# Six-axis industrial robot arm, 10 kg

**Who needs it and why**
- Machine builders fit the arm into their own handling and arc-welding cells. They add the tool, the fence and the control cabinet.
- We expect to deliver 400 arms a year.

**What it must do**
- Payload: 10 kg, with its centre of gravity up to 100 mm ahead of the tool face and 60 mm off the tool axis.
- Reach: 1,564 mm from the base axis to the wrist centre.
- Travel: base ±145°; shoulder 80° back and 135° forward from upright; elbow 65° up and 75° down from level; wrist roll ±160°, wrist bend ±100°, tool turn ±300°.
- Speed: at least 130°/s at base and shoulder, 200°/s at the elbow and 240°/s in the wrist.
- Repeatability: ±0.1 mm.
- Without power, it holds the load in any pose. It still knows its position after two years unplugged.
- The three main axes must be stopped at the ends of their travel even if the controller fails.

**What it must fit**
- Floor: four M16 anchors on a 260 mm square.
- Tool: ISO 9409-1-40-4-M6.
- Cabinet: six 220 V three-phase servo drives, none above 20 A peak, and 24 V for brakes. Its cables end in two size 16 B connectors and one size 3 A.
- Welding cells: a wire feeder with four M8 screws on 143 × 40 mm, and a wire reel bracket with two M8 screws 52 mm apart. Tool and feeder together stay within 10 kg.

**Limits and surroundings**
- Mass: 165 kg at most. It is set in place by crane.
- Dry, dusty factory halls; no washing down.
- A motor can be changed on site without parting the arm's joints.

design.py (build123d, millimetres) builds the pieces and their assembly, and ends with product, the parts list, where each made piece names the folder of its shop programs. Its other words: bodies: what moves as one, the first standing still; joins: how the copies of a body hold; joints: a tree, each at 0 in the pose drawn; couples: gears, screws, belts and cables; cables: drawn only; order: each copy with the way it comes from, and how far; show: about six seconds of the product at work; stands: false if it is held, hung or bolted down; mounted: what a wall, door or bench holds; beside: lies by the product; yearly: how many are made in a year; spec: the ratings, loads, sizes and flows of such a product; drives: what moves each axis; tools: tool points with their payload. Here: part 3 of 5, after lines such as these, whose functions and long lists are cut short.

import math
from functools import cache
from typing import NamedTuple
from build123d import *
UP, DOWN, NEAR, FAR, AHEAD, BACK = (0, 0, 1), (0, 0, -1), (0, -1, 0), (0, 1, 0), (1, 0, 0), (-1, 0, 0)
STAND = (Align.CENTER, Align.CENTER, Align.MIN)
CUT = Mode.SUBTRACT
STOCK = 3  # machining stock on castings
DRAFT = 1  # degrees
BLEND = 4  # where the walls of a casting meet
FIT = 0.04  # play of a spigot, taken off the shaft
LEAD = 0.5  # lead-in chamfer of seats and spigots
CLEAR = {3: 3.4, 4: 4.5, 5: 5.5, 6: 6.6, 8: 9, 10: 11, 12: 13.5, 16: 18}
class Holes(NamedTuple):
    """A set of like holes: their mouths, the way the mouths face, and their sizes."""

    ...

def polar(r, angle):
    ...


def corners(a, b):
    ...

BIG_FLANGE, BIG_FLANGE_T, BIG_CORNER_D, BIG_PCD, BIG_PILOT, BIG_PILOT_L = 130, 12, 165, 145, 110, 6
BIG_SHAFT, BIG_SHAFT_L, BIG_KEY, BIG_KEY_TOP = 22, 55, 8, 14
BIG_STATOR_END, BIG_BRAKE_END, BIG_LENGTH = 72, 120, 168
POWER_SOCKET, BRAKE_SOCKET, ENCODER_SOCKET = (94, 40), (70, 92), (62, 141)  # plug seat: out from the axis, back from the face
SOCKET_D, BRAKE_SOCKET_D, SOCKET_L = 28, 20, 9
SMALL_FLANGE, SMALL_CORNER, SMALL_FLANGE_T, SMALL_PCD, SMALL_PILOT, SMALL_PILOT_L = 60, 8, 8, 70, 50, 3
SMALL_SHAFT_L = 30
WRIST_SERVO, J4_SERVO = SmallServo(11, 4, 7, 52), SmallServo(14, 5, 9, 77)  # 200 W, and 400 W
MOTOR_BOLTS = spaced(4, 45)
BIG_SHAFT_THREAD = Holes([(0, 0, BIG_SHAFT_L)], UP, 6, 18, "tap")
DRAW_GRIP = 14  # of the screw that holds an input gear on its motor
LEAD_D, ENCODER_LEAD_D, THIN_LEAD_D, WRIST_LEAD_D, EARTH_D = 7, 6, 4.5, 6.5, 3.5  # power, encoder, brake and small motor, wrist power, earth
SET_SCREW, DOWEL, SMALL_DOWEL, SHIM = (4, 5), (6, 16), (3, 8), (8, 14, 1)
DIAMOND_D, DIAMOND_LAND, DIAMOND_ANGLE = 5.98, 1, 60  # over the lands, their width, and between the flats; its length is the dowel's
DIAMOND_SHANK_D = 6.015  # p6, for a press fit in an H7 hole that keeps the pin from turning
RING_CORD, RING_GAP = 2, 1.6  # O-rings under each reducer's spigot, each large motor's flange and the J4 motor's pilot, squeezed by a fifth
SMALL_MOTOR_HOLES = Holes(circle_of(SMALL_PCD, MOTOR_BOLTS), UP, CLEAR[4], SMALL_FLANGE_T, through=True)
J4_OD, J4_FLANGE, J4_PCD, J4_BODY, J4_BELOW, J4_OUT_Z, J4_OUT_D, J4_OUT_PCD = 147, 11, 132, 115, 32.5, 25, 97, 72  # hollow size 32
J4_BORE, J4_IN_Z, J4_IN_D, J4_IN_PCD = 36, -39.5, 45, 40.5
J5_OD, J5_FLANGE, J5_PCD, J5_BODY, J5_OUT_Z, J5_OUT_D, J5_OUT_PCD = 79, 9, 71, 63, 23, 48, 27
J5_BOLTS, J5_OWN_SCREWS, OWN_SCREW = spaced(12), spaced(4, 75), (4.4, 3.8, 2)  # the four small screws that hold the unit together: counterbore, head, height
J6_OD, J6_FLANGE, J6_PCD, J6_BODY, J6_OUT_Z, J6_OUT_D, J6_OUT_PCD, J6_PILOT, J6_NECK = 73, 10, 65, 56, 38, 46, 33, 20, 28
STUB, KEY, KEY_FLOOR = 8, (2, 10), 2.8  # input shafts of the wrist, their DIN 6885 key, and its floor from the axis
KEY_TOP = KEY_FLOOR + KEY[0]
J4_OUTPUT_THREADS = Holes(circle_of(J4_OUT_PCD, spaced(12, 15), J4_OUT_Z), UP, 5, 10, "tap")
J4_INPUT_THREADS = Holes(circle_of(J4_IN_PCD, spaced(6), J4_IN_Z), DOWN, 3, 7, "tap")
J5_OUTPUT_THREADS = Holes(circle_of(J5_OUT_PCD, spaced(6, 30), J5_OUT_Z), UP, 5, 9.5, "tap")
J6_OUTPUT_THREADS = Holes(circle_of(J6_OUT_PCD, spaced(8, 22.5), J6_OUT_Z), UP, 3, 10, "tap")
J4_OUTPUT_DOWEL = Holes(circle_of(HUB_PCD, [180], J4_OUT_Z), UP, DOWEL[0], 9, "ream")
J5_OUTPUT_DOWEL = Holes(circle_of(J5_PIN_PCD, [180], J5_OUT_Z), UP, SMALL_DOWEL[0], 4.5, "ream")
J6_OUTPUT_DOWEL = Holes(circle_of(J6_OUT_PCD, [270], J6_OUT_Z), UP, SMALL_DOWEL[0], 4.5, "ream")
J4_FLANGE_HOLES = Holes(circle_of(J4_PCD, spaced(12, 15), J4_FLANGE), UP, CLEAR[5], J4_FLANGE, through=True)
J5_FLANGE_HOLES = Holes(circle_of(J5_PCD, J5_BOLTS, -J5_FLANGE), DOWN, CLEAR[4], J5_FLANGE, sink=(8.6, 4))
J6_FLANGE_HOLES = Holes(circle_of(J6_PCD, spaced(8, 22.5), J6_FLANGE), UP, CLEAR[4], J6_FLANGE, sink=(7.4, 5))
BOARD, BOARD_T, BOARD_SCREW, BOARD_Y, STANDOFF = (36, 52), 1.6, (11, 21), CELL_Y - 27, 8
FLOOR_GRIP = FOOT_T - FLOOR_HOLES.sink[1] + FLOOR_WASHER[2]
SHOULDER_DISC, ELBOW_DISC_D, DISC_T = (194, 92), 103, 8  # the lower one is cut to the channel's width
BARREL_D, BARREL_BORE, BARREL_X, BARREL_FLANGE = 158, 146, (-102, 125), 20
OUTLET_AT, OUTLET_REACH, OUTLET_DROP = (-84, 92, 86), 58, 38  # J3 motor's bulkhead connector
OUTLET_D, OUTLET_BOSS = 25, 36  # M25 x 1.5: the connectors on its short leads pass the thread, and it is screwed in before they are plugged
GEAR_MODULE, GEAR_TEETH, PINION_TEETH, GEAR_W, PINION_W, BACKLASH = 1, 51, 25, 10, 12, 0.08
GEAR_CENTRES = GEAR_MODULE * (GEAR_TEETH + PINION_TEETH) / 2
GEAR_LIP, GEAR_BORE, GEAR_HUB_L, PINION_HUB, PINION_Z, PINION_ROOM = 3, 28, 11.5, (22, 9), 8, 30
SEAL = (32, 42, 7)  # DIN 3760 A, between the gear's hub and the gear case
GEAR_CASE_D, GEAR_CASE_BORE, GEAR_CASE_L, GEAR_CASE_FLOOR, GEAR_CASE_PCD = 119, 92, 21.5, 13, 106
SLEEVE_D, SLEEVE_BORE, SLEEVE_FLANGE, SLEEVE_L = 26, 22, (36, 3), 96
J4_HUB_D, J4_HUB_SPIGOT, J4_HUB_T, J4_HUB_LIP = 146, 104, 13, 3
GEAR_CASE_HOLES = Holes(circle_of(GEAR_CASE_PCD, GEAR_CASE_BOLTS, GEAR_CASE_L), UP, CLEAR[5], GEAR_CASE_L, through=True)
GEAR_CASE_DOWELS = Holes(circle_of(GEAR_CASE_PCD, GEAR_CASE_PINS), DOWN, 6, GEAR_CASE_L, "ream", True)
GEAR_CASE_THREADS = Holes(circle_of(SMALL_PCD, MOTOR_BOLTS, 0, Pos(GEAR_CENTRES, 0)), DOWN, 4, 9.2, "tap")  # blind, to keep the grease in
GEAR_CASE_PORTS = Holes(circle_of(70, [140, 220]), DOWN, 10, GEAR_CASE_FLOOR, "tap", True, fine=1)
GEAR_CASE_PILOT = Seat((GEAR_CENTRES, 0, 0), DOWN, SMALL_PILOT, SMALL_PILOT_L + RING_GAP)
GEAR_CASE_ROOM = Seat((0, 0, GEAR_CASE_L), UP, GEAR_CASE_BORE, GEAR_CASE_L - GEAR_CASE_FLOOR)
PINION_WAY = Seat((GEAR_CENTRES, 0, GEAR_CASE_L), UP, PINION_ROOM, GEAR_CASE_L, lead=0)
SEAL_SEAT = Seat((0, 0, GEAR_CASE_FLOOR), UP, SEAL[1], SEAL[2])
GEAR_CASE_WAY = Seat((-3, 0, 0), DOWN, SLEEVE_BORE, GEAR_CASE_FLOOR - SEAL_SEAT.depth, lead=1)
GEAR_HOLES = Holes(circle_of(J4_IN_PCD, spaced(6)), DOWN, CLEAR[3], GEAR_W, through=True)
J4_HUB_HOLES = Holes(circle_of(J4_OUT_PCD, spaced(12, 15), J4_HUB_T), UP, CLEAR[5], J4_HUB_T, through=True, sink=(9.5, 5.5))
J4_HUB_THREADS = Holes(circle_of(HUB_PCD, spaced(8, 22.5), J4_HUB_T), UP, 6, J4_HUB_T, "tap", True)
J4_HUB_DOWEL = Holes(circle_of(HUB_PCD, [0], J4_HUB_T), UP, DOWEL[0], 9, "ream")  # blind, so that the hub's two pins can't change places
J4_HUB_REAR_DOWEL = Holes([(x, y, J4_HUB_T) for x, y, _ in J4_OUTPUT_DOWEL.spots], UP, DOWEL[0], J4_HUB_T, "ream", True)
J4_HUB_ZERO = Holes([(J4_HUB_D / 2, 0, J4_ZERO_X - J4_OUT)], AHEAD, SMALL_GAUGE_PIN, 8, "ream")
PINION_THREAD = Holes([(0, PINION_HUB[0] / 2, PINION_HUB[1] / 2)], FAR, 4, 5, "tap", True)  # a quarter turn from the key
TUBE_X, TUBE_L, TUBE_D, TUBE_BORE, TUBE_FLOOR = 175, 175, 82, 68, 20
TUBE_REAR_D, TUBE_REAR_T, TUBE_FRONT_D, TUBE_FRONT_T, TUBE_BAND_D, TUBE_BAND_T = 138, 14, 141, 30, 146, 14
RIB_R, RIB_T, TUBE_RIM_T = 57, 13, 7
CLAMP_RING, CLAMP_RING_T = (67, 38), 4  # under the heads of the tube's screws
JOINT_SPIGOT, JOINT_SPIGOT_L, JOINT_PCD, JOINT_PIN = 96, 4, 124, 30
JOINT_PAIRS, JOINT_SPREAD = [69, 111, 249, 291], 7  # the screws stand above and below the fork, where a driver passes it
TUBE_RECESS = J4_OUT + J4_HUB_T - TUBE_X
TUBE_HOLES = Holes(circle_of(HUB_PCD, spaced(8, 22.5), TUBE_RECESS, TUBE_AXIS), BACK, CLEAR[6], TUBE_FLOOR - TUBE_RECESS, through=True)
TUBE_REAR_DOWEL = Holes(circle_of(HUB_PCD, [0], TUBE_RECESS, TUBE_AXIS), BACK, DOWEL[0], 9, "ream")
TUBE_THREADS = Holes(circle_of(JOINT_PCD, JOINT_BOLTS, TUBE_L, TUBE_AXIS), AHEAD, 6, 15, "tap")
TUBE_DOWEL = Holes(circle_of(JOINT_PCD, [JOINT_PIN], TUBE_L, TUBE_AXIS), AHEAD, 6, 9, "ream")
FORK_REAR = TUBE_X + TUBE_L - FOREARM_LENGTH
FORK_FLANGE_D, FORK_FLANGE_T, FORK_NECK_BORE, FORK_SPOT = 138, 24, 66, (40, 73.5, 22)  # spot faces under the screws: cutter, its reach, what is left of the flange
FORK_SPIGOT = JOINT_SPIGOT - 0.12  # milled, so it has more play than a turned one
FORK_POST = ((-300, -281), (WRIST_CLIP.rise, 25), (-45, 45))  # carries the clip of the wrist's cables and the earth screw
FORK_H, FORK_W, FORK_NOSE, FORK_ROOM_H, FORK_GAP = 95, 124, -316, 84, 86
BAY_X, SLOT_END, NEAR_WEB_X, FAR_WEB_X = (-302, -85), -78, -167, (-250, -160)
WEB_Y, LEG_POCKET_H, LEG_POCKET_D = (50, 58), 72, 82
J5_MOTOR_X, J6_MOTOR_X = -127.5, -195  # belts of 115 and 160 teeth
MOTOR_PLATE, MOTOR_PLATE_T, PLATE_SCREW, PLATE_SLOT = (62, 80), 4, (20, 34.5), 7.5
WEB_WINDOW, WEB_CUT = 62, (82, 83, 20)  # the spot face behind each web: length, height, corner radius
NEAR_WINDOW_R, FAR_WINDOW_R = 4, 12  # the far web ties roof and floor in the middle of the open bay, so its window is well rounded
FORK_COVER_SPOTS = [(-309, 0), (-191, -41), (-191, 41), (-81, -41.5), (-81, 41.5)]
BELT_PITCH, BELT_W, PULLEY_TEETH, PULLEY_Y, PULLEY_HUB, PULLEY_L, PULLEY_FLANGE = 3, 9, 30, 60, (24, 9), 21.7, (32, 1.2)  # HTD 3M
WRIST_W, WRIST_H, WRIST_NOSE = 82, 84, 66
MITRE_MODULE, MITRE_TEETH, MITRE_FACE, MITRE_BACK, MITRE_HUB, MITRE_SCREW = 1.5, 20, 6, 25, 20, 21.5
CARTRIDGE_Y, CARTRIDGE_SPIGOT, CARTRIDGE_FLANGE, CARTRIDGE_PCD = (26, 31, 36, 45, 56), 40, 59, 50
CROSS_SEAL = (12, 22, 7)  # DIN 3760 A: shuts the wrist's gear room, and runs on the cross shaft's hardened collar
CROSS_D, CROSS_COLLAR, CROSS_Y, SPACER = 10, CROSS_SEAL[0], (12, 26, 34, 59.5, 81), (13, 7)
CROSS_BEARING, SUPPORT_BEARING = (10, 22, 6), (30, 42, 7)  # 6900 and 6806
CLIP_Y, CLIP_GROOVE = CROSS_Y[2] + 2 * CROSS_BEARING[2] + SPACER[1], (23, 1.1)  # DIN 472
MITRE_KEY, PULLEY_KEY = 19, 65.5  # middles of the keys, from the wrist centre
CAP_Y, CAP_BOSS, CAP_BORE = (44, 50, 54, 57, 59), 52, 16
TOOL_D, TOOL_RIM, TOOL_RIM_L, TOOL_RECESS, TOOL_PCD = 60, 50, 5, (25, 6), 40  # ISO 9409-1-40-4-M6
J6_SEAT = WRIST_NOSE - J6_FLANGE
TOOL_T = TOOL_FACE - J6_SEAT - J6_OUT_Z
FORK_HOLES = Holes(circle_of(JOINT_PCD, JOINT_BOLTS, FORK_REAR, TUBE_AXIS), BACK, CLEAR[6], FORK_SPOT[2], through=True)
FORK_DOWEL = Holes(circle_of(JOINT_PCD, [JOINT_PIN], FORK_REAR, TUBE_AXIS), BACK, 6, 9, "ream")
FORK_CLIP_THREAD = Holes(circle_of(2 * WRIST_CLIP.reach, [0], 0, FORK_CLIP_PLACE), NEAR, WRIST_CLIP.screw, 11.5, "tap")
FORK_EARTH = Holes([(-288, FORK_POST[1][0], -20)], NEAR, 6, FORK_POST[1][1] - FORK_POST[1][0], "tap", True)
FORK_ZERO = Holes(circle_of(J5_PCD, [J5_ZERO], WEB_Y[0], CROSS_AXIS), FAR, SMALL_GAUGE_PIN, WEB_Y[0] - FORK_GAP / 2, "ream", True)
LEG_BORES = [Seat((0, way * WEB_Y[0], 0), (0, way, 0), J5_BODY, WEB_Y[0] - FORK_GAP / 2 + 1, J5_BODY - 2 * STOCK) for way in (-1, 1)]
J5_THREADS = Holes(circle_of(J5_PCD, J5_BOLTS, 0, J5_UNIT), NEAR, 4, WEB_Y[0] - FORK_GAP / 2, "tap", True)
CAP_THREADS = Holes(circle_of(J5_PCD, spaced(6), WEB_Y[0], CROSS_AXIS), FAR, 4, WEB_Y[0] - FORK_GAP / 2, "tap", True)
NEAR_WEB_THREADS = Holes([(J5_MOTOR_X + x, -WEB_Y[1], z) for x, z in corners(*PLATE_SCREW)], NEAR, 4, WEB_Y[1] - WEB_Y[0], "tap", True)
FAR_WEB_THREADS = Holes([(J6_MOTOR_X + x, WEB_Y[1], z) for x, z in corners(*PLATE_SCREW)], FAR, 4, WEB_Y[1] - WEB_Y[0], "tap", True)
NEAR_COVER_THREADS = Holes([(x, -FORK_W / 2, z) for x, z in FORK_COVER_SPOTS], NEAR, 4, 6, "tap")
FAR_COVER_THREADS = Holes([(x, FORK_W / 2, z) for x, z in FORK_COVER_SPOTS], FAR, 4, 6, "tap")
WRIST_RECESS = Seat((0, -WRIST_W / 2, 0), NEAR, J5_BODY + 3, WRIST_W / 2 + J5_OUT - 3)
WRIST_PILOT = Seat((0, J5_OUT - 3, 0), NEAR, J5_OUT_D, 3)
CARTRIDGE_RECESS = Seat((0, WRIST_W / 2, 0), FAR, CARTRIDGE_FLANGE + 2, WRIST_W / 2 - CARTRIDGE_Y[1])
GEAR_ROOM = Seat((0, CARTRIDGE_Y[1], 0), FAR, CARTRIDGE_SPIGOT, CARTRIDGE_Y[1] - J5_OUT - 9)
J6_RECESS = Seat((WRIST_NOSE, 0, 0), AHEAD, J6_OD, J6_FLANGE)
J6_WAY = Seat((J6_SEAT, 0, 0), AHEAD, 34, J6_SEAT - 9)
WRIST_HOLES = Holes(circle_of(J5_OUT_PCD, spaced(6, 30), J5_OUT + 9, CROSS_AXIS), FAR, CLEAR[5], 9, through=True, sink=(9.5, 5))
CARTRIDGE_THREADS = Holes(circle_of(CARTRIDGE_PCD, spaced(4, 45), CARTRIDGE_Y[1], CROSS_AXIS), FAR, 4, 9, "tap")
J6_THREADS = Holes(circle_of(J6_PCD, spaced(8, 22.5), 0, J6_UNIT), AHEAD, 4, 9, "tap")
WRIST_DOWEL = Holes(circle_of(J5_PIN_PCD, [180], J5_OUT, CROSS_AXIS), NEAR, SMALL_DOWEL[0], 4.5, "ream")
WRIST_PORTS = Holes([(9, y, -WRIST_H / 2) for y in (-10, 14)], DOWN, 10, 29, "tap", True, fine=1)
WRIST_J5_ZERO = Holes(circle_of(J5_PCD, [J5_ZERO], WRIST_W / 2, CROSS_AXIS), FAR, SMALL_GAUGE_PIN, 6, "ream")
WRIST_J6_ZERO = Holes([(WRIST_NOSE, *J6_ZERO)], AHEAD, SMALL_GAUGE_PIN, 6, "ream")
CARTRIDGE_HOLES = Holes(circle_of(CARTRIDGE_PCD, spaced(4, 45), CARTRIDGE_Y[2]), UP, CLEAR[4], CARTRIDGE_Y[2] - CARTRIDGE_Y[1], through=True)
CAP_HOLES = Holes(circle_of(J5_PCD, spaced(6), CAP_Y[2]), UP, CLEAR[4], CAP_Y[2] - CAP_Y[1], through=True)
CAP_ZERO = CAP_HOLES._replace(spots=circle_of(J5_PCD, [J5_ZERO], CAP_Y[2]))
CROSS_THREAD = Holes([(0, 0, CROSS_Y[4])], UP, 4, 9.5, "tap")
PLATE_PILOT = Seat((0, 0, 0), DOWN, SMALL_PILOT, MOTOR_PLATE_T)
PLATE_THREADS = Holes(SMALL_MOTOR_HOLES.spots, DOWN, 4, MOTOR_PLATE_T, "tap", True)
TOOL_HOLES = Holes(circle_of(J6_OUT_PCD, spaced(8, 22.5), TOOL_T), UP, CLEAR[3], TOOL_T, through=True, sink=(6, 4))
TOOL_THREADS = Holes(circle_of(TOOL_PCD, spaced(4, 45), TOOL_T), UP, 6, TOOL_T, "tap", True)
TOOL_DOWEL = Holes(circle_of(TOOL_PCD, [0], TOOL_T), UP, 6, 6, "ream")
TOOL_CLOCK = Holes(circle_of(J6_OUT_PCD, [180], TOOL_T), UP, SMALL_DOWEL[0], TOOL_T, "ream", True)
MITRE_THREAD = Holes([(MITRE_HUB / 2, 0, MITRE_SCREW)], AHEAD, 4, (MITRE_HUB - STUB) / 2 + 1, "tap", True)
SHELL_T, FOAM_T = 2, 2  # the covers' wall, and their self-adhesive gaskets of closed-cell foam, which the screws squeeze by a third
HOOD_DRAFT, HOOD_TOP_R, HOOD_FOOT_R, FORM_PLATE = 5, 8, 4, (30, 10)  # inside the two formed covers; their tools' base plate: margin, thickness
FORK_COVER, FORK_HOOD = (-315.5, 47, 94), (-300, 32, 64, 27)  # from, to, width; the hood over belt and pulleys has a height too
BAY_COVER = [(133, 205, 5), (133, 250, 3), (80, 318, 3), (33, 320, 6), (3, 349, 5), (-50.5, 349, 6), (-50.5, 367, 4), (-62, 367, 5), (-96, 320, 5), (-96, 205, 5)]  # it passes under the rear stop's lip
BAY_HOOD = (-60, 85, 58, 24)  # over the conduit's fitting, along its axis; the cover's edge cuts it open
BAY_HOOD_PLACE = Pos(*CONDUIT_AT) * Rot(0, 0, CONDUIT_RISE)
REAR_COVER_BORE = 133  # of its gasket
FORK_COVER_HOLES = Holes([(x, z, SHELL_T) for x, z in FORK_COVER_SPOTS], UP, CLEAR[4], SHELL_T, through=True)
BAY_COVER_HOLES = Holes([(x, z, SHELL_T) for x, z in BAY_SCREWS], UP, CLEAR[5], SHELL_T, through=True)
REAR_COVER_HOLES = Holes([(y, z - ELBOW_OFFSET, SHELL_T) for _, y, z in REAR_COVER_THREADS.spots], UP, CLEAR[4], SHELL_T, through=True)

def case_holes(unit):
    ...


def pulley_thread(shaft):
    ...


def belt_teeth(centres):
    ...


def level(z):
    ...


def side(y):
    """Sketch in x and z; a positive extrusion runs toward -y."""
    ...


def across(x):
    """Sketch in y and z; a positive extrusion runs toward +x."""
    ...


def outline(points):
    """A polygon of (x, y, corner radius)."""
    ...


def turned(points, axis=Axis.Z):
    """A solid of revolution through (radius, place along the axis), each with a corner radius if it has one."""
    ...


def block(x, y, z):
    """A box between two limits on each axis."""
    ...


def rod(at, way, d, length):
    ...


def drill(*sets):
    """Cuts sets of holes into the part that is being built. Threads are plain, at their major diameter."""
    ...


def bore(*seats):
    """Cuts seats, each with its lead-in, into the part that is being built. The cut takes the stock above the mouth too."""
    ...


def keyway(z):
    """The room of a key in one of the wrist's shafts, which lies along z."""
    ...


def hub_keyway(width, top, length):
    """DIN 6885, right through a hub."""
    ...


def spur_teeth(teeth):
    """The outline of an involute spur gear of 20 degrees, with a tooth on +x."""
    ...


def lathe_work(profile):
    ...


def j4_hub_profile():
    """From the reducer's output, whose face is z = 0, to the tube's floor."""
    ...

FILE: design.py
def make_j4_hub():
    with BuildPart() as hub:
        add(lathe_work(j4_hub_profile()))
        drill(J4_HUB_HOLES, J4_HUB_THREADS, J4_HUB_DOWEL, J4_HUB_REAR_DOWEL, J4_HUB_ZERO)
    return hub.part


def gear_case_floor():
    """With an ear for the motor."""
    with BuildSketch() as floor:
        with Locations((GEAR_CENTRES, 0)):
            RectangleRounded(SMALL_FLANGE, SMALL_FLANGE, SMALL_CORNER)
        Circle(GEAR_CASE_D / 2)
        fillet(floor.vertices().group_by(Axis.X)[-3], 9)
    return floor.sketch


def make_gear_case():
    with BuildPart() as case:
        extrude(gear_case_floor(), amount=GEAR_CASE_FLOOR)
        Cylinder(GEAR_CASE_D / 2, GEAR_CASE_L, align=STAND)
        bore(GEAR_CASE_ROOM, PINION_WAY, SEAL_SEAT, GEAR_CASE_WAY, GEAR_CASE_PILOT)
        drill(GEAR_CASE_HOLES, GEAR_CASE_DOWELS, GEAR_CASE_THREADS, GEAR_CASE_PORTS)
    return case.part


def gear_profile():
    """Its hub runs in the gear case's seal."""
    r, top, hub, b = GEAR_MODULE * (GEAR_TEETH + 2) / 2, GEAR_W + GEAR_LIP, SEAL[0] / 2, GEAR_BORE / 2
    outside = [(hub - 0.8, -GEAR_HUB_L), (hub, 2 - GEAR_HUB_L), (hub, 0), (r, 0), (r, top)]
    return outside, [(b, -GEAR_HUB_L), (b, GEAR_W - LEAD), (b + LEAD, GEAR_W), (J4_IN_D / 2, GEAR_W), (J4_IN_D / 2, top - LEAD), (J4_IN_D / 2 + LEAD, top)]


def make_j4_gear():
    with BuildPart() as gear:
        add(lathe_work(gear_profile()))
        extrude(spur_teeth(GEAR_TEETH), amount=GEAR_W + GEAR_LIP, both=True, mode=Mode.INTERSECT)
        drill(GEAR_HOLES)
    return gear.part


def pinion_profile():
    r, (hub, hub_l), b = GEAR_MODULE * (PINION_TEETH + 2) / 2, PINION_HUB, J4_SERVO.shaft / 2
    return [(hub / 2 - LEAD, 0), (hub / 2, LEAD), (hub / 2, hub_l), (r, hub_l), (r, hub_l + PINION_W)], [(b + LEAD, 0), (b, LEAD), (b, hub_l + PINION_W)]


def make_j4_pinion():
    with BuildPart() as pinion:
        add(lathe_work(pinion_profile()))
        extrude(spur_teeth(PINION_TEETH), amount=PINION_HUB[1] + PINION_W, mode=Mode.INTERSECT)
        add(hub_keyway(J4_SERVO.key, J4_SERVO.key_top, PINION_HUB[1] + PINION_W), mode=CUT)
        drill(PINION_THREAD)
    return pinion.part


def sleeve_profile():
    """Its flange is shut in between the J4 hub and the tube's floor, and both ends of its bore are flared."""
    r, b, (flange, t) = (SLEEVE_D - 2 * FIT) / 2, SLEEVE_BORE / 2, SLEEVE_FLANGE
    return [(r - LEAD, -SLEEVE_L), (r, LEAD - SLEEVE_L), (r, 0), (flange / 2, 0), (flange / 2, t)], [(b + 1, -SLEEVE_L), (b, 2 - SLEEVE_L), (b, t - 2), (b + 1.5, t)]


def make_cable_sleeve():  # keeps the wrist's cables off the spinning hollow shaft
    with BuildPart() as sleeve:
        add(lathe_work(sleeve_profile()))
    return sleeve.part


# ---------------------------------------------------------------- forearm
def tube_bores():
    """The tube's machined inside, from its rear: radius, x."""
    pilot, recess = J4_HUB_SPIGOT / 2, JOINT_SPIGOT / 2
    rear = [(pilot + LEAD, 0), (pilot, LEAD), (pilot, TUBE_RECESS), (SLEEVE_D / 2, TUBE_RECESS), (SLEEVE_D / 2, TUBE_FLOOR)]
    front = [(TUBE_BORE / 2, TUBE_FLOOR), (TUBE_BORE / 2, TUBE_L - 22), (recess - 4, TUBE_L - JOINT_SPIGOT_L - 1), (recess, TUBE_L - JOINT_SPIGOT_L - 1), (recess, TUBE_L - LEAD), (recess + LEAD, TUBE_L)]
    return rear, front


def tube_bands():
    """The turned rims of the rear and the front flange, each from its face: radius, x. They run true with the bores, and the tube is held by them."""
    rear, band = TUBE_REAR_D / 2, TUBE_BAND_D / 2
    return [(rear - LEAD, 0), (rear, LEAD), (rear, TUBE_RIM_T + 1)], [(band - LEAD, TUBE_L), (band, TUBE_L - LEAD), (band, TUBE_L - TUBE_BAND_T - 2)]


@cache
def tube_casting():
    r, rear, front, band = TUBE_D / 2, TUBE_REAR_D / 2, TUBE_FRONT_D / 2, TUBE_BAND_D / 2
    back = TUBE_L - TUBE_FRONT_T
    with BuildPart() as tube:
        add(turned([(0, -STOCK - 1), (rear + STOCK, -STOCK + 0.5), (rear + STOCK, TUBE_RIM_T), (rear - 2, TUBE_RIM_T + 0.5, 2), (rear - 2, TUBE_REAR_T, 3), (r, TUBE_REAR_T + 2, 5), (r, back - 3, 5), (front, back, 4), (front, TUBE_L - TUBE_BAND_T - 1, 2), (band + STOCK, TUBE_L - TUBE_BAND_T, 1.5), (band + STOCK, TUBE_L + STOCK - 0.5), (0, TUBE_L + STOCK + 1)], Axis.X))
        with BuildSketch(across(TUBE_REAR_T - 2)):  # four ribs
            with PolarLocations(0, 4):
                add(outline([(r - 4, -RIB_T / 2 - 0.7, 0), (RIB_R, -RIB_T / 2, 2.5), (RIB_R, RIB_T / 2, 2.5), (r - 4, RIB_T / 2 + 0.7, 0)]))
        extrude(amount=back - TUBE_REAR_T + 4)
        fillet(tube.edges(Select.NEW), BLEND - 1)
        add(turned([(0, -10), (SLEEVE_D / 2 - STOCK, -10), (SLEEVE_D / 2 - STOCK, TUBE_FLOOR + 2), (TUBE_BORE / 2 - 2, TUBE_FLOOR + 2, 2), (TUBE_BORE / 2 - 2, TUBE_L - 21), (JOINT_SPIGOT / 2 - 5, TUBE_L - 2), (JOINT_SPIGOT / 2 - 5, TUBE_L + 10), (0, TUBE_L + 10)], Axis.X), mode=CUT)
    return tube.part


def make_forearm_tube():
    rear, front = tube_bores()
    with BuildPart() as tube:
        add(tube_casting())
        split(bisect_by=across(0), keep=Keep.TOP)
        split(bisect_by=across(TUBE_L), keep=Keep.BOTTOM)
        for (r, start), *band in tube_bands():
            add(turned([(TUBE_BAND_D, start), (r, start), *band, (TUBE_BAND_D, band[-1][1])], Axis.X), mode=CUT)
        add(turned([(0, 0), *rear, *front, (0, TUBE_L)], Axis.X), mode=CUT)
        drill(TUBE_HOLES, TUBE_REAR_DOWEL, TUBE_THREADS, TUBE_DOWEL)
    return tube.part


def clamp_ring_flat():
    with BuildSketch() as ring:
        Circle(CLAMP_RING[0] / 2)
        Circle(CLAMP_RING[1] / 2, mode=CUT)
        with Locations(*[p[:2] for p in J4_HUB_THREADS.spots]):
            Circle(CLEAR[6] / 2, mode=CUT)
    return ring.sketch


def make_clamp_ring():
    with BuildPart() as ring:
        extrude(clamp_ring_flat(), amount=CLAMP_RING_T)
    return ring.part


def leg_pocket(less=0):
    """The trough in each leg of the fork, round the J5 axis and back to the motors."""
    with BuildSketch() as pocket:
        with Locations(((BAY_X[1] - 2) / 2, 0)):
            RectangleRounded(2 - BAY_X[1] - 2 * less, LEG_POCKET_H - 2 * less, 6.5)
        Circle(LEG_POCKET_D / 2 - less)
    return pocket.sketch


def gussets(high, low):
    """A pair of gussets along the fork's neck, by their reach from its axis at each end."""
    foot = FORK_REAR + FORK_FLANGE_T - 2
    return outline([(foot, -high, 0), (FORK_NOSE + 6, -low, 0), (FORK_NOSE + 36, -low, 0), (FORK_NOSE + 36, low, 0), (FORK_NOSE + 6, low, 0), (foot, high, 0)])


@cache
def fork_casting():
    half, r, flange = FORK_W / 2 + STOCK, TUBE_D / 2, FORK_REAR + FORK_FLANGE_T
    with BuildPart() as body:
        with BuildSketch(side(0)):
            with Locations(((FORK_NOSE + FORK_H / 2) / 2, 0)):
                SlotOverall(FORK_H / 2 - FORK_NOSE + 1, FORK_H + 1)
        extrude(amount=half, both=True, taper=0.6 * DRAFT)
        fillet([e for e in body.edges() if abs(abs(e.center().Y) - half) < 0.1], 4.5)
    with BuildPart() as room:
        with BuildSketch(side(0)):
            add(outline([(BAY_X[0], -FORK_ROOM_H / 2, 34), (BAY_X[1], -FORK_ROOM_H / 2, 4), (BAY_X[1], FORK_ROOM_H / 2, 4), (BAY_X[0], FORK_ROOM_H / 2, 34)]))
        extrude(amount=half + 1, both=True)
        for way, (x0, x1), motor_x, corner in ((-1, (NEAR_WEB_X, BAY_X[1] + 1), J5_MOTOR_X, NEAR_WINDOW_R), (1, FAR_WEB_X, J6_MOTOR_X, FAR_WINDOW_R)):  # a web for each motor
            with BuildSketch(side(way * (WEB_Y[0] - STOCK))):
                with Locations(((x0 + x1) / 2, 0)):
                    Rectangle(x1 - x0, FORK_H)
                with Locations((motor_x, 0)):
                    RectangleRounded(WEB_WINDOW, WEB_WINDOW - 2, corner, mode=CUT)
            extrude(amount=-way * (WEB_Y[1] - WEB_Y[0] + STOCK), mode=CUT)
            for x, z in FORK_COVER_SPOTS[1:3]:
                add(rod((x, way * (half + 2), z), (0, -way, 0), 14, half - WEB_Y[0]), mode=CUT)
            extrude(side(way * (WEB_Y[0] + STOCK)) * leg_pocket(2), amount=-way * 20)
        add(rod((FORK_REAR - 20, 0, 0), AHEAD, FORK_NECK_BORE, BAY_X[0] + 40 - FORK_REAR))
        add(block(*FORK_POST), mode=CUT)
        with BuildSketch(level(0)):  # between the legs
            with Locations((0, 0)):
                RectangleRounded(-2 * SLOT_END, FORK_GAP, 8)
        extrude(amount=FORK_H, both=True)
        add(rod((0, -half, 0), FAR, LEG_BORES[0].cored, 2 * half))
    with BuildPart() as fork:
        spigot, rim = FORK_REAR - JOINT_SPIGOT_L - STOCK, FORK_FLANGE_D / 2
        add(turned([(0, spigot - 1), (JOINT_SPIGOT / 2 + 2, spigot), (JOINT_SPIGOT / 2 + 3, FORK_REAR - STOCK), (rim, FORK_REAR - STOCK + 0.5), (rim, flange, 2), (r + 10, flange + 0.3), (r, flange + 1, 5), (r, FORK_NOSE + 40), (0, FORK_NOSE + 40)], Axis.X))
        add(body.part)
        fillet(fork.edges(Select.NEW), 2 * BLEND)
        extrude(level(0) * gussets(60, 47), amount=RIB_T / 2, both=True)
        fillet(fork.edges(Select.NEW).sort_by(SortBy.LENGTH)[-4:], BLEND - 1)
        extrude(side(0) * gussets(66, 43), amount=5, both=True)
        add(room.part, mode=CUT)
    return fork.part

def make_fork():
    s, end = FORK_SPIGOT / 2, FORK_REAR - JOINT_SPIGOT_L
    with BuildPart() as fork:
        add(fork_casting())
        add(turned([(0, end - 10), (FORK_FLANGE_D, end - 10), (FORK_FLANGE_D, FORK_REAR), (s, FORK_REAR), (s, end + LEAD), (s - LEAD, end), (0, end)], Axis.X), mode=CUT)
        for way, motor_x in ((-1, J5_MOTOR_X), (1, J6_MOTOR_X)):
            add(block((FORK_NOSE - 5, FORK_H), sorted((way * FORK_W / 2, way * FORK_W)), (-FORK_H, FORK_H)), mode=CUT)
            extrude(side(way * WEB_Y[0]) * leg_pocket(), amount=-way * 20, mode=CUT)
            with BuildSketch(side(way * WEB_Y[0])):
                with Locations((motor_x, 0)):
                    RectangleRounded(*WEB_CUT)
            extrude(amount=way * 5, mode=CUT)
        with BuildSketch(across(FORK_REAR + FORK_SPOT[2])):
            with Locations(*[polar(FORK_SPOT[1], a) for a in JOINT_PAIRS]):
                Circle(FORK_SPOT[0] / 2)
        extrude(amount=5, mode=CUT)
        bore(*LEG_BORES)
        drill(FORK_HOLES, FORK_DOWEL, FORK_CLIP_THREAD, FORK_EARTH, FORK_ZERO, J5_THREADS, CAP_THREADS, NEAR_WEB_THREADS, FAR_WEB_THREADS, NEAR_COVER_THREADS, FAR_COVER_THREADS)
    return fork.part


def motor_plate_flat():
    """The slots let the motor slide, to tension its belt."""
    with BuildSketch() as plate:
        RectangleRounded(*MOTOR_PLATE[::-1], 7)
        with Locations(*corners(*PLATE_SCREW[::-1])):
            SlotOverall(PLATE_SLOT, CLEAR[4], rotation=90, mode=CUT)
    return plate.sketch


def make_motor_plate():
    with BuildPart() as plate:
        extrude(motor_plate_flat(), amount=MOTOR_PLATE_T)
        bore(PLATE_PILOT)
        drill(PLATE_THREADS)
    return plate.part


# ---------------------------------------------------------------- wrist
def wrist_outline():
    with BuildSketch() as shape:
        Circle(WRIST_H / 2)
        Rectangle(WRIST_NOSE, WRIST_H, align=(Align.MIN, Align.CENTER))
        fillet(shape.vertices().group_by(Axis.X)[-1], 2)
    return shape.sketch


def make_wrist_body():
    with BuildPart() as wrist:
        extrude(side(0) * wrist_outline(), amount=WRIST_W / 2, both=True)
        bore(WRIST_RECESS, WRIST_PILOT, CARTRIDGE_RECESS, GEAR_ROOM, J6_RECESS, J6_WAY)
        drill(WRIST_HOLES, WRIST_DOWEL, CARTRIDGE_THREADS, J6_THREADS, WRIST_PORTS, WRIST_J5_ZERO, WRIST_J6_ZERO)
    return wrist.part


def cartridge_profile():
    (y0, y1, y2, y3, y4), s, flange = CARTRIDGE_Y, (CARTRIDGE_SPIGOT - FIT) / 2, CARTRIDGE_FLANGE / 2
    journal, seat, (groove, groove_w) = SUPPORT_BEARING[0] / 2, CROSS_BEARING[1] / 2, CLIP_GROOVE
    outside = [(s - LEAD, y0), (s, y0 + LEAD), (s, y1), (flange, y1), (flange, y2), (journal + 1.5, y2), (journal + 1.5, y3), (journal, y3), (journal, y4 - LEAD), (journal - LEAD, y4)]
    rim, rib = CROSS_SEAL[1] / 2, y0 + CROSS_SEAL[2]
    seal = [(rim + LEAD, y0), (rim, y0 + 2 * LEAD), (rim, rib), (seat - 1.5, rib)]
    inside = [*seal, (seat - 1.5, CROSS_Y[2]), (seat, CROSS_Y[2]), (seat, CLIP_Y), (groove / 2, CLIP_Y), (groove / 2, CLIP_Y + groove_w), (seat, CLIP_Y + groove_w), (seat, y4 - LEAD), (seat + LEAD, y4)]
    return outside, inside


def make_cartridge():  # carries the cross shaft and its seal, and is the wrist's journal on the far side
    with BuildPart() as cartridge:
        add(lathe_work(cartridge_profile()))
        drill(CARTRIDGE_HOLES)
    return cartridge.part


def cap_profile():
    (y0, y1, y2, y3, y4), s, seat = CAP_Y, (J5_BODY - FIT) / 2, SUPPORT_BEARING[1] / 2
    outside = [(s - LEAD, y0), (s, y0 + LEAD), (s, y1), (J5_OD / 2, y1), (J5_OD / 2, y2), (CAP_BOSS / 2, y2), (CAP_BOSS / 2, y4 - LEAD), (CAP_BOSS / 2 - LEAD, y4)]
    return outside, [(seat + LEAD, y0), (seat, y0 + LEAD), (seat, y3), (CAP_BORE / 2, y3), (CAP_BORE / 2, y4)]


def make_support_cap():
    with BuildPart() as cap:
        add(lathe_work(cap_profile()))
        drill(CAP_HOLES, CAP_ZERO)
    return cap.part


def cross_shaft_profile():
    (y0, y1, y2, y3, y4), stub, seat = CROSS_Y, (STUB - FIT / 2) / 2, CROSS_D / 2
    return [(stub - LEAD, y0), (stub, y0 + LEAD), (stub, y1), (CROSS_COLLAR / 2 - LEAD, y1), (CROSS_COLLAR / 2, y1 + 2 * LEAD), (CROSS_COLLAR / 2, y2), (seat, y2), (seat, y3 - LEAD), (seat - LEAD, y3), (stub, y3), (stub, y4 - LEAD), (stub - LEAD, y4)], []


def make_cross_shaft():
    with BuildPart() as shaft:
        add(lathe_work(cross_shaft_profile()))
        add([keyway(MITRE_KEY), keyway(PULLEY_KEY)], mode=CUT)
        drill(CROSS_THREAD)
    return shaft.part


def spacer_profile():
    (d, length), hole = SPACER, CROSS_D + 0.1
    return [(d / 2, 0), (d / 2, length)], [(hole / 2, 0), (hole / 2, length)]


def make_spacer():
    with BuildPart() as spacer:
        add(lathe_work(spacer_profile()))
    return spacer.part


def tool_flange_profile():
    r, rim, pilot, (recess, depth) = TOOL_D / 2, (TOOL_RIM - FIT / 2) / 2, J6_PILOT / 2, TOOL_RECESS
    outside = [(r - LEAD, 0), (r, LEAD), (r, TOOL_T - TOOL_RIM_L - LEAD), (r - LEAD, TOOL_T - TOOL_RIM_L), (rim, TOOL_T - TOOL_RIM_L), (rim, TOOL_T - LEAD), (rim - LEAD, TOOL_T)]
    return outside, [(pilot + LEAD, 0), (pilot, LEAD), (pilot, TOOL_T - depth), (recess / 2, TOOL_T - depth), (recess / 2, TOOL_T - LEAD), (recess / 2 + LEAD, TOOL_T)]


def make_tool_flange():  # ISO 9409-1-40-4-M6
    with BuildPart() as flange:
        add(lathe_work(tool_flange_profile()))
        drill(TOOL_HOLES, TOOL_THREADS, TOOL_DOWEL, TOOL_CLOCK)
    return flange.part


# ---------------------------------------------------------------- service covers
def hood_plan(hood, more=0):
    start, end, width = hood[:3]
    with BuildSketch() as plan:
        with Locations(((start + end) / 2, 0)):
            SlotOverall(end - start + 2 * more, width + 2 * more)
    return plan.sketch


def hood_form(plan, hood, place=Location(), skin=0):
    """A hood on its base plate: the tool that a cover is drawn over, or with a skin, the cover's outside."""
    (start, end, width, height), (margin, t), box = hood, FORM_PLATE, plan.bounding_box()
    r, ends = width / 2 + skin, (start + width / 2, end - width / 2)
    flank = [(r + HOOD_FOOT_R, -t, 0), (r + HOOD_FOOT_R, skin, 0), (r, skin, HOOD_FOOT_R - skin), (r - height * math.tan(math.radians(HOOD_DRAFT)), height + skin, HOOD_TOP_R + skin)]
    with BuildPart() as form:
        extrude(place * (across(ends[0]) * outline([*flank, *[(-y, z, radius) for y, z, radius in flank[::-1]]])), amount=ends[1] - ends[0])
        for x, turn in zip(ends, (90, -90)):
            nose = place * Pos(x, 0) * Rot(0, 0, turn)
            revolve((nose * Plane.XZ.location * outline([(0, -t, 0), *flank, (0, height + skin, 0)])).faces(), Axis(nose.position, UP), 180)
        add(block((box.min.X - margin, box.max.X + margin), (box.min.Y - margin, box.max.Y + margin), (-t, skin)))
    return form.part


def formed_cover(plan, hood, holes, place=Location()):
    with BuildPart() as cover:
        extrude(plan, amount=hood[3] + 2 * SHELL_T, dir=UP)
        add(hood_form(plan, hood, place, SHELL_T), mode=Mode.INTERSECT)
        add(hood_form(plan, hood, place), mode=CUT)
        drill(holes)
    return cover.part


def pierced(plan, holes, *windows):
    with BuildSketch() as flat:
        add(plan)
        for window in windows:
            add(window, mode=CUT)
        with Locations(*[p[:2] for p in holes.spots]):
            Circle(holes.d / 2, mode=CUT)
    return flat.sketch


def make_fork_cover():  # one shape for both sides
    return formed_cover(hood_plan(FORK_COVER), FORK_HOOD, FORK_COVER_HOLES)


def make_bay_cover():
    return formed_cover(outline(BAY_COVER), BAY_HOOD, BAY_COVER_HOLES, BAY_HOOD_PLACE)


def rear_cover_flat(*windows):
    with BuildSketch() as disc:
        Circle(BARREL_D / 2)
    return pierced(disc.sketch, REAR_COVER_HOLES, *windows)


def make_rear_cover():  # shuts the barrel
    with BuildPart() as cover:
        extrude(rear_cover_flat(), amount=SHELL_T)
    return cover.part


def fork_gasket_flat():
    return pierced(hood_plan(FORK_COVER), FORK_COVER_HOLES, hood_plan(FORK_HOOD, HOOD_FOOT_R - 0.5))


def bay_gasket_flat():
    return pierced(outline(BAY_COVER), BAY_COVER_HOLES, BAY_HOOD_PLACE * hood_plan(BAY_HOOD, HOOD_FOOT_R))


def rear_gasket_flat():
    with BuildSketch() as window:
        Circle(REAR_COVER_BORE / 2)
    return rear_cover_flat(window.sketch)


def foam_gasket(flat):
    with BuildPart() as gasket:
        extrude(flat, amount=FOAM_T, dir=UP)
    return gasket.part


def make_fork_gasket():
    return foam_gasket(fork_gasket_flat())


def make_bay_gasket():
    return foam_gasket(bay_gasket_flat())


def make_rear_gasket():
    return foam_gasket(rear_gasket_flat())


# ---------------------------------------------------------------- bought: servo motors
def stack(steps, gap=0):
    """Cylinders on the z axis: diameter, from, to. With a gap, the room that they turn in."""
    with BuildPart() as steps_part:
        for d, low, high in steps:
            add(rod((0, 0, low - gap), UP, d + 2 * gap, high - low + 2 * gap))
    return steps_part.part


def frame_section(flats, diagonal, radius):
    """A motor frame: a square with its corners cut off."""
    with BuildSketch() as section:
        Rectangle(flats, flats)
        Rectangle(diagonal, diagonal, rotation=45, mode=Mode.INTERSECT)
        fillet(section.vertices(), radius)
    return section.sketch


def socket(place, d, foot):
    """A round motor socket on its square foot."""
    (reach, back), plate = place, d + 8
    with BuildPart() as shell:
        with BuildSketch(across(foot - 2)):
            with Locations((0, -back)):
                RectangleRounded(plate, plate, 4)
        extrude(amount=max(reach - foot - 12, 4) + 2)
        add(rod((foot, 0, -back), AHEAD, d + 4, reach - foot))
        add(rod((reach, 0, -back), AHEAD, d, SOCKET_L))
        add(rod((reach + 2, 0, -back), AHEAD, d - 6, SOCKET_L), mode=CUT)
    return shell.part


def keyed_shaft(steps, key, top, span):
    with BuildPart() as shaft:
        add(stack(steps))
        with BuildSketch(across(0)):  # DIN 6885 A
            with Locations((0, sum(span) / 2)):
                SlotOverall(span[1] - span[0], key - FIT / 2, rotation=90)
        extrude(amount=top)
    return shaft.part


BIG_ROTOR = [(BIG_SHAFT - FIT / 2, 0, BIG_SHAFT_L), (30, -14, BIG_PILOT_L - 1), (72, -64, -16), (25, -132, -14), (84, -99, -93), (44, -140, -132)]  # shaft, magnets, brake disc, code disc
GAP = 0.05  # running play inside bought units


@cache
def make_servo_stator():
    with BuildPart() as stator:
        with BuildSketch():
            Rectangle(BIG_FLANGE, BIG_FLANGE)
            Circle(BIG_CORNER_D / 2, mode=Mode.INTERSECT)
            with PolarLocations(BIG_PCD / 2, 4, MOTOR_BOLTS[0]):
                Circle(CLEAR[8] / 2, mode=CUT)
        extrude(amount=-BIG_FLANGE_T)
        Cylinder((BIG_PILOT - FIT) / 2, BIG_PILOT_L, align=STAND)
        extrude(frame_section(118, 120, 6), amount=-BIG_STATOR_END)
        for back in range(BIG_FLANGE_T + 4, BIG_STATOR_END, 13):  # cooling fins
            extrude(level(-back) * frame_section(126, 128, 6), amount=-4)
        add(socket(POWER_SOCKET, SOCKET_D, 60))
        add(stack(BIG_ROTOR, GAP), mode=CUT)
    return stator.part


@cache
def make_servo_brake():
    with BuildPart() as brake:
        extrude(level(-BIG_STATOR_END) * frame_section(124, 126, 6), amount=BIG_STATOR_END - BIG_BRAKE_END)
        chamfer(brake.faces().sort_by(Axis.Z)[0].edges(), 2)
        add(socket(BRAKE_SOCKET, BRAKE_SOCKET_D, 62))
        add(stack(BIG_ROTOR, GAP), mode=CUT)
    return brake.part


@cache
def make_servo_encoder():
    with BuildPart() as encoder:
        extrude(level(-BIG_BRAKE_END) * frame_section(100, 118, 8), amount=BIG_BRAKE_END - BIG_LENGTH)
        fillet(encoder.faces().sort_by(Axis.Z)[0].edges(), 4)
        add(socket(ENCODER_SOCKET, SOCKET_D, 50))
        add(stack(BIG_ROTOR, GAP), mode=CUT)
    return encoder.part


@cache
def make_servo_rotor():
    with BuildPart() as rotor:
        add(keyed_shaft(BIG_ROTOR, BIG_KEY, BIG_KEY_TOP, (12, 50)))
        drill(BIG_SHAFT_THREAD)
    return rotor.part


def small_rotor(motor):
    end = -motor.stator_end
    return [(motor.shaft - FIT / 2, 0, SMALL_SHAFT_L), (motor.shaft + 3, -10, SMALL_PILOT_L - 1), (28, end + 6, -11), (12, end - 32, -10), (40, end - 15, end - 12), (26, end - 35, end - 32)]


def small_outlet(back):
    return block((20, SMALL_FLANGE / 2 + 7), (-5, 5), (-back - 4, 4 - back))


@cache
def make_small_servo_stator(motor):
    with BuildPart() as stator:
        with BuildSketch():
            RectangleRounded(SMALL_FLANGE, SMALL_FLANGE, SMALL_CORNER)
        extrude(amount=-SMALL_FLANGE_T)
        extrude(frame_section(SMALL_FLANGE - 1, 62, 3), amount=-motor.stator_end)
        drill(SMALL_MOTOR_HOLES)
        Cylinder((SMALL_PILOT - FIT) / 2, SMALL_PILOT_L, align=STAND)
        add(small_outlet(motor.outlets[0]))
        add(stack(small_rotor(motor), GAP), mode=CUT)
    return stator.part


@cache
def make_small_servo_brake(motor):
    with BuildPart() as brake:
        extrude(level(-motor.stator_end) * frame_section(SMALL_FLANGE, 62, 3), amount=motor.stator_end - motor.brake_end)
        chamfer(brake.faces().sort_by(Axis.Z)[0].edges(), 1)
        add(stack(small_rotor(motor), GAP), mode=CUT)
    return brake.part


@cache
def make_small_servo_encoder(motor):
    with BuildPart() as encoder:
        with BuildSketch(level(-motor.brake_end)):
            RectangleRounded(54, 47, 14)
        extrude(amount=motor.brake_end - motor.length)
        fillet(encoder.faces().sort_by(Axis.Z)[0].edges(), 2)
        add(small_outlet(motor.outlets[1]))
        add(stack(small_rotor(motor), GAP), mode=CUT)
    return encoder.part


@cache
def make_small_servo_rotor(motor):
    return keyed_shaft(small_rotor(motor), motor.key, motor.key_top, (8, 28))


# ---------------------------------------------------------------- bought: reducers, whose teeth and rollers aren't drawn
def cycloidal_output_steps(unit):
    return [(unit.out_d - FIT, 2 - unit.pilot_l, unit.out_z), (unit.out_d + 10, 8 - unit.pilot_l, unit.case_top - 10)]


def input_gear_steps(face):
    """The sleeve on the motor's shaft, its stem, and the pinion. face: how far the motor stands back from the reducer's seat."""
    return [(36, 9 - face, BIG_SHAFT_L + 4 - face), (18, BIG_SHAFT_L - face, 16), (26, 16, 28)]


@cache
def make_cycloidal_case(unit):
    with BuildPart() as case:
        add(stack([(unit.pilot - FIT, -unit.pilot_l, 0), (unit.od, 0, unit.flange), (unit.pilot - FIT, unit.flange, unit.case_top)]))
        add(stack(cycloidal_output_steps(unit), GAP), mode=CUT)
        add(rod((0, 0, 0), DOWN, unit.out_d, unit.pilot_l), mode=CUT)
        drill(case_holes(unit))
    return case.part


def make_cycloidal_output(unit, face, threads):
    with BuildPart() as output:
        add(stack(cycloidal_output_steps(unit)))
        add(stack([(d, -unit.pilot_l, high) for d, _, high in input_gear_steps(face) if high > 0], GAP), mode=CUT)
        add(rod((0, 0, 0), UP, 10, unit.out_z), mode=CUT)  # grease way
        drill(threads, unit.dowel())
    return output.part


def make_input_gear(face):  # comes loose with the reducer; keyed, and drawn down on the end of the motor's shaft by a screw
    end, tip = BIG_SHAFT_L - face, input_gear_steps(face)[-1][2]
    with BuildPart() as gear:
        add(stack(input_gear_steps(face)))
        add(rod((0, 0, -face), UP, BIG_SHAFT, BIG_SHAFT_L), mode=CUT)
        add(Pos(0, 0, -face) * hub_keyway(BIG_KEY, BIG_KEY_TOP, BIG_SHAFT_L), mode=CUT)
        drill(Holes([(0, 0, tip)], UP, CLEAR[6], tip - end, through=True, sink=(11, tip - end - DRAW_GRIP)))
    return gear.part


class StrainWave(NamedTuple):
    """The three parts of a strain wave unit, each as cylinders on its axis."""

    case: list
    output: list
    generator: list
    holes: Holes
    threads: Holes
    dowel: Holes


J4_WAVE = StrainWave([(J4_BODY - FIT, -J4_BELOW, 0), (J4_OD, 0, J4_FLANGE), (J4_BODY, J4_FLANGE, 20)], [(J4_OUT_D - FIT, 2, J4_OUT_Z), (105, 4, 16), (82, -27, 2)], [(J4_IN_D - FIT, J4_IN_Z, 22), (78, -24, -12)], J4_FLANGE_HOLES, J4_OUTPUT_THREADS, J4_OUTPUT_DOWEL)
J5_WAVE = StrainWave([(J5_OD, -J5_FLANGE, 0), (J5_BODY - FIT, 0, 19)], [(J5_OUT_D - FIT, 10, J5_OUT_Z), (55, 10, 16), (44, -5, 10)], [(STUB - FIT / 2, WEB_Y[0] - CROSS_Y[4], 8), (41, -4, 3)], J5_FLANGE_HOLES, J5_OUTPUT_THREADS, J5_OUTPUT_DOWEL)
J6_WAVE = StrainWave([(32, -J6_NECK, 0), (J6_OD - FIT, 0, J6_FLANGE), (J6_BODY, J6_FLANGE, 37)], [(J6_OUT_D, 22, J6_OUT_Z), (J6_PILOT - FIT, J6_OUT_Z, J6_OUT_Z + 3), (51, 24, 32), (37, 3, 22)], [(STUB - FIT / 2, CROSS_Y[0] - J6_SEAT, 16), (13, CROSS_Y[1] - J6_SEAT, -20), (34, 4, 10)], J6_FLANGE_HOLES, J6_OUTPUT_THREADS, J6_OUTPUT_DOWEL)


def make_wave_case(unit):
    with BuildPart() as case:
        add(stack(unit.case))
        add(stack(unit.output + unit.generator, GAP), mode=CUT)
        drill(unit.holes)
        if unit is J5_WAVE:
            sink, head, height = OWN_SCREW
            with BuildSketch(level(-J5_FLANGE)):
                with Locations(*[polar(J5_PCD / 2, angle) for angle in J5_OWN_SCREWS]):
                    Circle(sink / 2)
                    Circle(head / 2, mode=CUT)
                    RegularPolygon(0.75, 6, major_radius=False)
            extrude(amount=height, mode=CUT)
    return case.part


def make_flexspline(unit):
    with BuildPart() as output:
        add(stack(unit.output))
        add(stack(unit.generator, GAP), mode=CUT)
        if unit is J4_WAVE:
            Hole(J4_BORE / 2)
        drill(unit.threads, unit.dowel)
    return output.part


def make_wave_generator(unit, key=None):
    with BuildPart() as generator:
        add(stack(unit.generator))
        if unit is J4_WAVE:
            Hole(J4_BORE / 2)
            drill(J4_INPUT_THREADS)
        else:
            add(keyway(key), mode=CUT)
    return generator.part


@cache
def make_o_ring(outside):
    """Squeezed between the floor of a bore and the reducer's spigot, or the motor's flange."""
    with BuildPart() as ring:
        Torus(outside / 2 - RING_CORD / 2, RING_CORD / 2)
    return ring.part


def make_shaft_seal(size):
    """Its back lies on z = 0, and its lip is drawn as it sits on the shaft."""
    (r, rim), w = (d / 2 for d in size[:2]), size[2]
    with BuildPart() as seal:
        add(turned([(r + 1.5, 0), (rim - 0.4, 0), (rim, 0.7), (rim, w), (rim - 1.2, w), (rim - 1.2, 2), (r + 2.2, 2), (r + 2.5, w - 0.4), (r + 1.6, w - 0.4), (r, w - 2), (r + 1.4, 2)]))
    return seal.part


# ---------------------------------------------------------------- bought: belts, gears and bearings of the wrist
PULLEY_OD, PULLEY_GROOVE, BELT_BACK, BELT_LAND = 27.89, (1.28, 2, 1.84, 0.88), 0.8, 0.38  # groove: depth, mouth, floor, radius
BELT_TOOTH = [(0.35, 1.15), (0.65, 0.94), (0.88, 0.55), (1.1, 0)]  # half a tooth: along the belt, below the land
MITRE_FLANK = [(-2.2, 1.3), (-0.7, 1.28), (0, 1.12), (0.75, 0.84), (1.5, 0.48)]  # above the pitch cone, half the thickness


@cache
def make_pulley(shaft, key, key_top, flanges):
    """The wrist's pulleys have no outer flange, so that a slackened belt slides off them."""
    (hub, hub_l), (flange, t), (depth, mouth, floor, radius) = PULLEY_HUB, PULLEY_FLANGE, PULLEY_GROOVE
    with BuildPart() as pulley:
        with BuildSketch(level(hub_l + t)):
            Circle(PULLEY_OD / 2)
            with PolarLocations(PULLEY_OD / 2, PULLEY_TEETH):
                add(outline([(-depth, -floor / 2, radius), (0.3, -mouth / 2, 0), (0.3, mouth / 2, 0), (-depth, floor / 2, radius)]), mode=CUT)
        extrude(amount=PULLEY_L - hub_l - t)
        add(stack([(hub, 0, hub_l), *[(flange, z, z + t) for z in (hub_l, PULLEY_L - t)[:flanges]]]))
        Hole(shaft / 2)
        add(hub_keyway(key, key_top, PULLEY_L), mode=CUT)
        drill(pulley_thread(shaft))
    return pulley.part


def make_belt(centres):
    """Round two like pulleys, the first at the origin and the second on +x."""
    r, half_loop = PULLEY_TEETH * BELT_PITCH / (2 * math.pi), centres + PULLEY_TEETH * BELT_PITCH / 2

    def point(s, h):
        way, s = (1, s) if s < half_loop else (-1, s - half_loop)
        turn = max(s - centres, 0) / r
        return centres / 2 + way * (min(s, centres) - centres / 2 + (r + h) * math.sin(turn)), way * (r + h) * math.cos(turn)

    tooth = [(-u, h) for u, h in BELT_TOOTH[::-1]] + BELT_TOOTH
    with BuildPart() as belt:
        with BuildSketch():
            with Locations((centres / 2, 0)):
                SlotCenterToCenter(centres, 2 * (r + BELT_BACK))
            Polygon(*[point((k + 0.5) * BELT_PITCH + u, -BELT_LAND - h) for k in range(belt_teeth(centres)) for u, h in tooth][::-1], align=None, mode=CUT)
        extrude(amount=BELT_W / 2, both=True)
    return belt.part


@cache
def make_mitre_gear():
    """The apex of its cone is the origin, and a tooth lies toward +x."""
    r, slope = MITRE_MODULE * MITRE_TEETH / 2, math.sqrt(0.5)
    toe, root = 1 - MITRE_FACE * slope / r, -1.25 * MITRE_MODULE * slope
    flank = [(r + h * slope, w, r - h * slope) for h, w in MITRE_FLANK]
    heel = [*flank, *[(x, -y, z) for x, y, z in flank[::-1]]]
    tooth = Solid.make_loft([Wire.make_polygon([Vector(p) * k for p in heel]) for k in (toe, 1)], ruled=True)
    with BuildPart() as gear:
        add(turned([(STUB / 2, 12.5), ((r + root) * toe - 0.8, 12.5), ((r + root) * toe, (r - root) * toe), (r + root, r - root), (r + root - 2, r - root + 2), (MITRE_HUB / 2, r - root + 2), (MITRE_HUB / 2, MITRE_BACK), (STUB / 2, MITRE_BACK)]))
        with PolarLocations(0, MITRE_TEETH):
            add(tooth)
        add(hub_keyway(KEY[0], KEY_TOP, MITRE_BACK), mode=CUT)
        drill(MITRE_THREAD)
    return gear.part


@cache
def make_bearing_ring(size, outer):
    hole, d, width = size
    race = hole + (d - hole) * 0.316
    with BuildPart() as ring:
        Cylinder(d / 2 if outer else race / 2, width, align=STAND)
        Hole(race / 2 + GAP if outer else hole / 2)
        chamfer(ring.edges().filter_by(GeomType.CIRCLE).group_by(SortBy.RADIUS)[-1 if outer else 0], 0.3)
    return ring.part


def make_circlip():
    r = CLIP_GROOVE[0] / 2
    with BuildPart() as clip:
        with BuildSketch():
            Circle(r)
            with Locations((0, -0.5)):
                Circle(r - 2, mode=CUT)
            with Locations((-4.5, -8.2), (4.5, -8.2)):
                Circle(2)
                Circle(1, mode=CUT)
            Rectangle(5, 2 * r, align=(Align.CENTER, Align.MAX), mode=CUT)
        extrude(amount=1)
    return clip.part


# ---------------------------------------------------------------- bought: fasteners
SOCKET_HEAD = {3: (5.5, 2.5), 4: (7, 3), 5: (8.5, 4), 6: (10, 5), 8: (13, 6), 10: (16, 8), 12: (18, 10)}  # head and key


def hexagon(flats, z, height):
    with BuildPart() as prism:
        with BuildSketch(level(z)):
            RegularPolygon(flats / 2, 6, major_radius=False)
        extrude(amount=height)
    return prism.part


def shank(d, length):
    return turned([(0, -length), (0.425 * d, -length), (d / 2, 0.075 * d - length), (d / 2, 0), (0, 0)])


@cache
def make_screw(d, length):
    head, key = SOCKET_HEAD[d]
    with BuildPart() as screw:
        Cylinder(head / 2, d, align=STAND)
        chamfer(screw.edges().filter_by(GeomType.CIRCLE).sort_by(Axis.Z)[-1], d / 10)
        add(shank(d, length))
        add(hexagon(key, 0.45 * d, d), mode=CUT)
    return screw.part


@cache
def make_set_screw():
    with BuildPart() as screw:
        add(shank(*SET_SCREW))
        add(hexagon(2, -2, 2), mode=CUT)
    return screw.part


def make_floor_bolt():  # drawn down to the floor: how far it goes in is the site's matter
    with BuildPart() as bolt:
        add(hexagon(24, 0, 10))
        add(turned([(0, 0), (14, 0), (14, 8.8), (11.8, 10), (0, 10)]), mode=Mode.INTERSECT)
        add(rod((0, 0, 0), DOWN, 16, FLOOR_GRIP))
    return bolt.part


@cache
def make_washer(hole, d, t):
    with BuildPart() as washer:
        Cylinder(d / 2, t, align=STAND)
        Hole(hole / 2)
    return washer.part


@cache
def make_dowel(d, length):
    with BuildPart() as dowel:
        Cylinder(d / 2, length, align=STAND)
        chamfer(dowel.edges().filter_by(GeomType.CIRCLE), d / 10)
    return dowel.part

@cache
def make_diamond_pin():  # the shank stands on z = 0 and the head hangs below, with its lands on x
    half = DOWEL[1] / 2
    slope = math.tan(math.radians(DIAMOND_ANGLE / 2))
    tip = (math.sqrt(DIAMOND_D**2 - DIAMOND_LAND**2) + DIAMOND_LAND / slope) / 2
    with BuildPart() as pin:
        with BuildSketch():
            Circle(DIAMOND_D / 2)
        extrude(amount=-half)
        chamfer(pin.edges().sort_by(Axis.Z)[0], 2 * LEAD)
        with BuildSketch():
            Polygon((tip, 0), (0, tip * slope), (-tip, 0), (0, -tip * slope), align=None)
        extrude(amount=-half, mode=Mode.INTERSECT)
        Cylinder(DIAMOND_SHANK_D / 2, half, align=STAND)
        chamfer(pin.edges().sort_by(Axis.Z)[-1], LEAD)
    return pin.part


@cache
def make_key():
    with BuildPart() as key:
        with BuildSketch():
            SlotOverall(KEY[1] - FIT / 2, KEY[0] - FIT / 2)
        extrude(amount=KEY[0])
    return key.part


@cache
def make_grease_plug():  # DIN 908 M10 x 1, on a copper sealing ring that is drawn as one with its head
    with BuildPart() as plug:
        add(turned([(0, 0), (7, 0), (7, 2.5), (6.5, 3), (0, 3)]))
        add(shank(10, DISC_T))
        add(hexagon(5, -2, 5), mode=CUT)
    return plug.part


def make_standoff():
    with BuildPart() as post:
        add(hexagon(5.5, 0, STANDOFF))
        add(shank(3, 6))
        add(rod((0, 0, STANDOFF), DOWN, 3, 6), mode=CUT)
    return post.part


# ---------------------------------------------------------------- bought: connectors and harness fittings
@cache
def make_angle_plug(size, thread):
    """A right-angle motor plug: its coupling nut stands on z = 0, the cable leaves toward +x."""
    d, height, reach = size
    bend, barrel = height - d / 2 + 2, d - 6
    with BuildPart() as plug:
        with BuildSketch():
            Circle(d / 2)
            with PolarLocations(d / 2 + 0.6, 12):
                Circle(1.6, mode=CUT)
        extrude(amount=12)
        Cylinder(barrel / 2, bend, align=STAND)
        for z in range(26, int(bend) - barrel // 2 - 6, 16):  # collars of the back shell
            add(rod((0, 0, z), UP, d - 1, 8))
        with Locations((0, 0, bend)):
            Sphere(barrel / 2 + 1)
        add(rod((0, 0, bend), AHEAD, barrel - 4, reach - 7))
        add(rod((reach - 7, 0, bend), AHEAD, barrel - 1, 7))
        add(rod((reach, 0, bend), BACK, LEAD_D + 1, 10), mode=CUT)
        add(rod((0, 0, 0), UP, thread, SOCKET_L + 1), mode=CUT)
    return plug.part


def make_bulkhead_connector():
    """With its angled plug: the cables leave toward +x."""
    with BuildPart() as connector:
        add(hexagon(30, 0, 7))
        add(stack([(OUTLET_D, -12, 0), (26, 7, 20), (31, 20, 34), (26, 34, OUTLET_REACH)]))
        with Locations((0, 0, OUTLET_REACH)):
            Sphere(15)
        add(rod((0, 0, OUTLET_REACH), AHEAD, 26, OUTLET_DROP - 12))
        add(rod((OUTLET_DROP - 12, 0, OUTLET_REACH), AHEAD, 30, 12))
        add(rod((OUTLET_DROP, 0, OUTLET_REACH), BACK, 20, 14), mode=CUT)
        add(rod((0, 0, -12), UP, 18, 14), mode=CUT)
    return connector.part
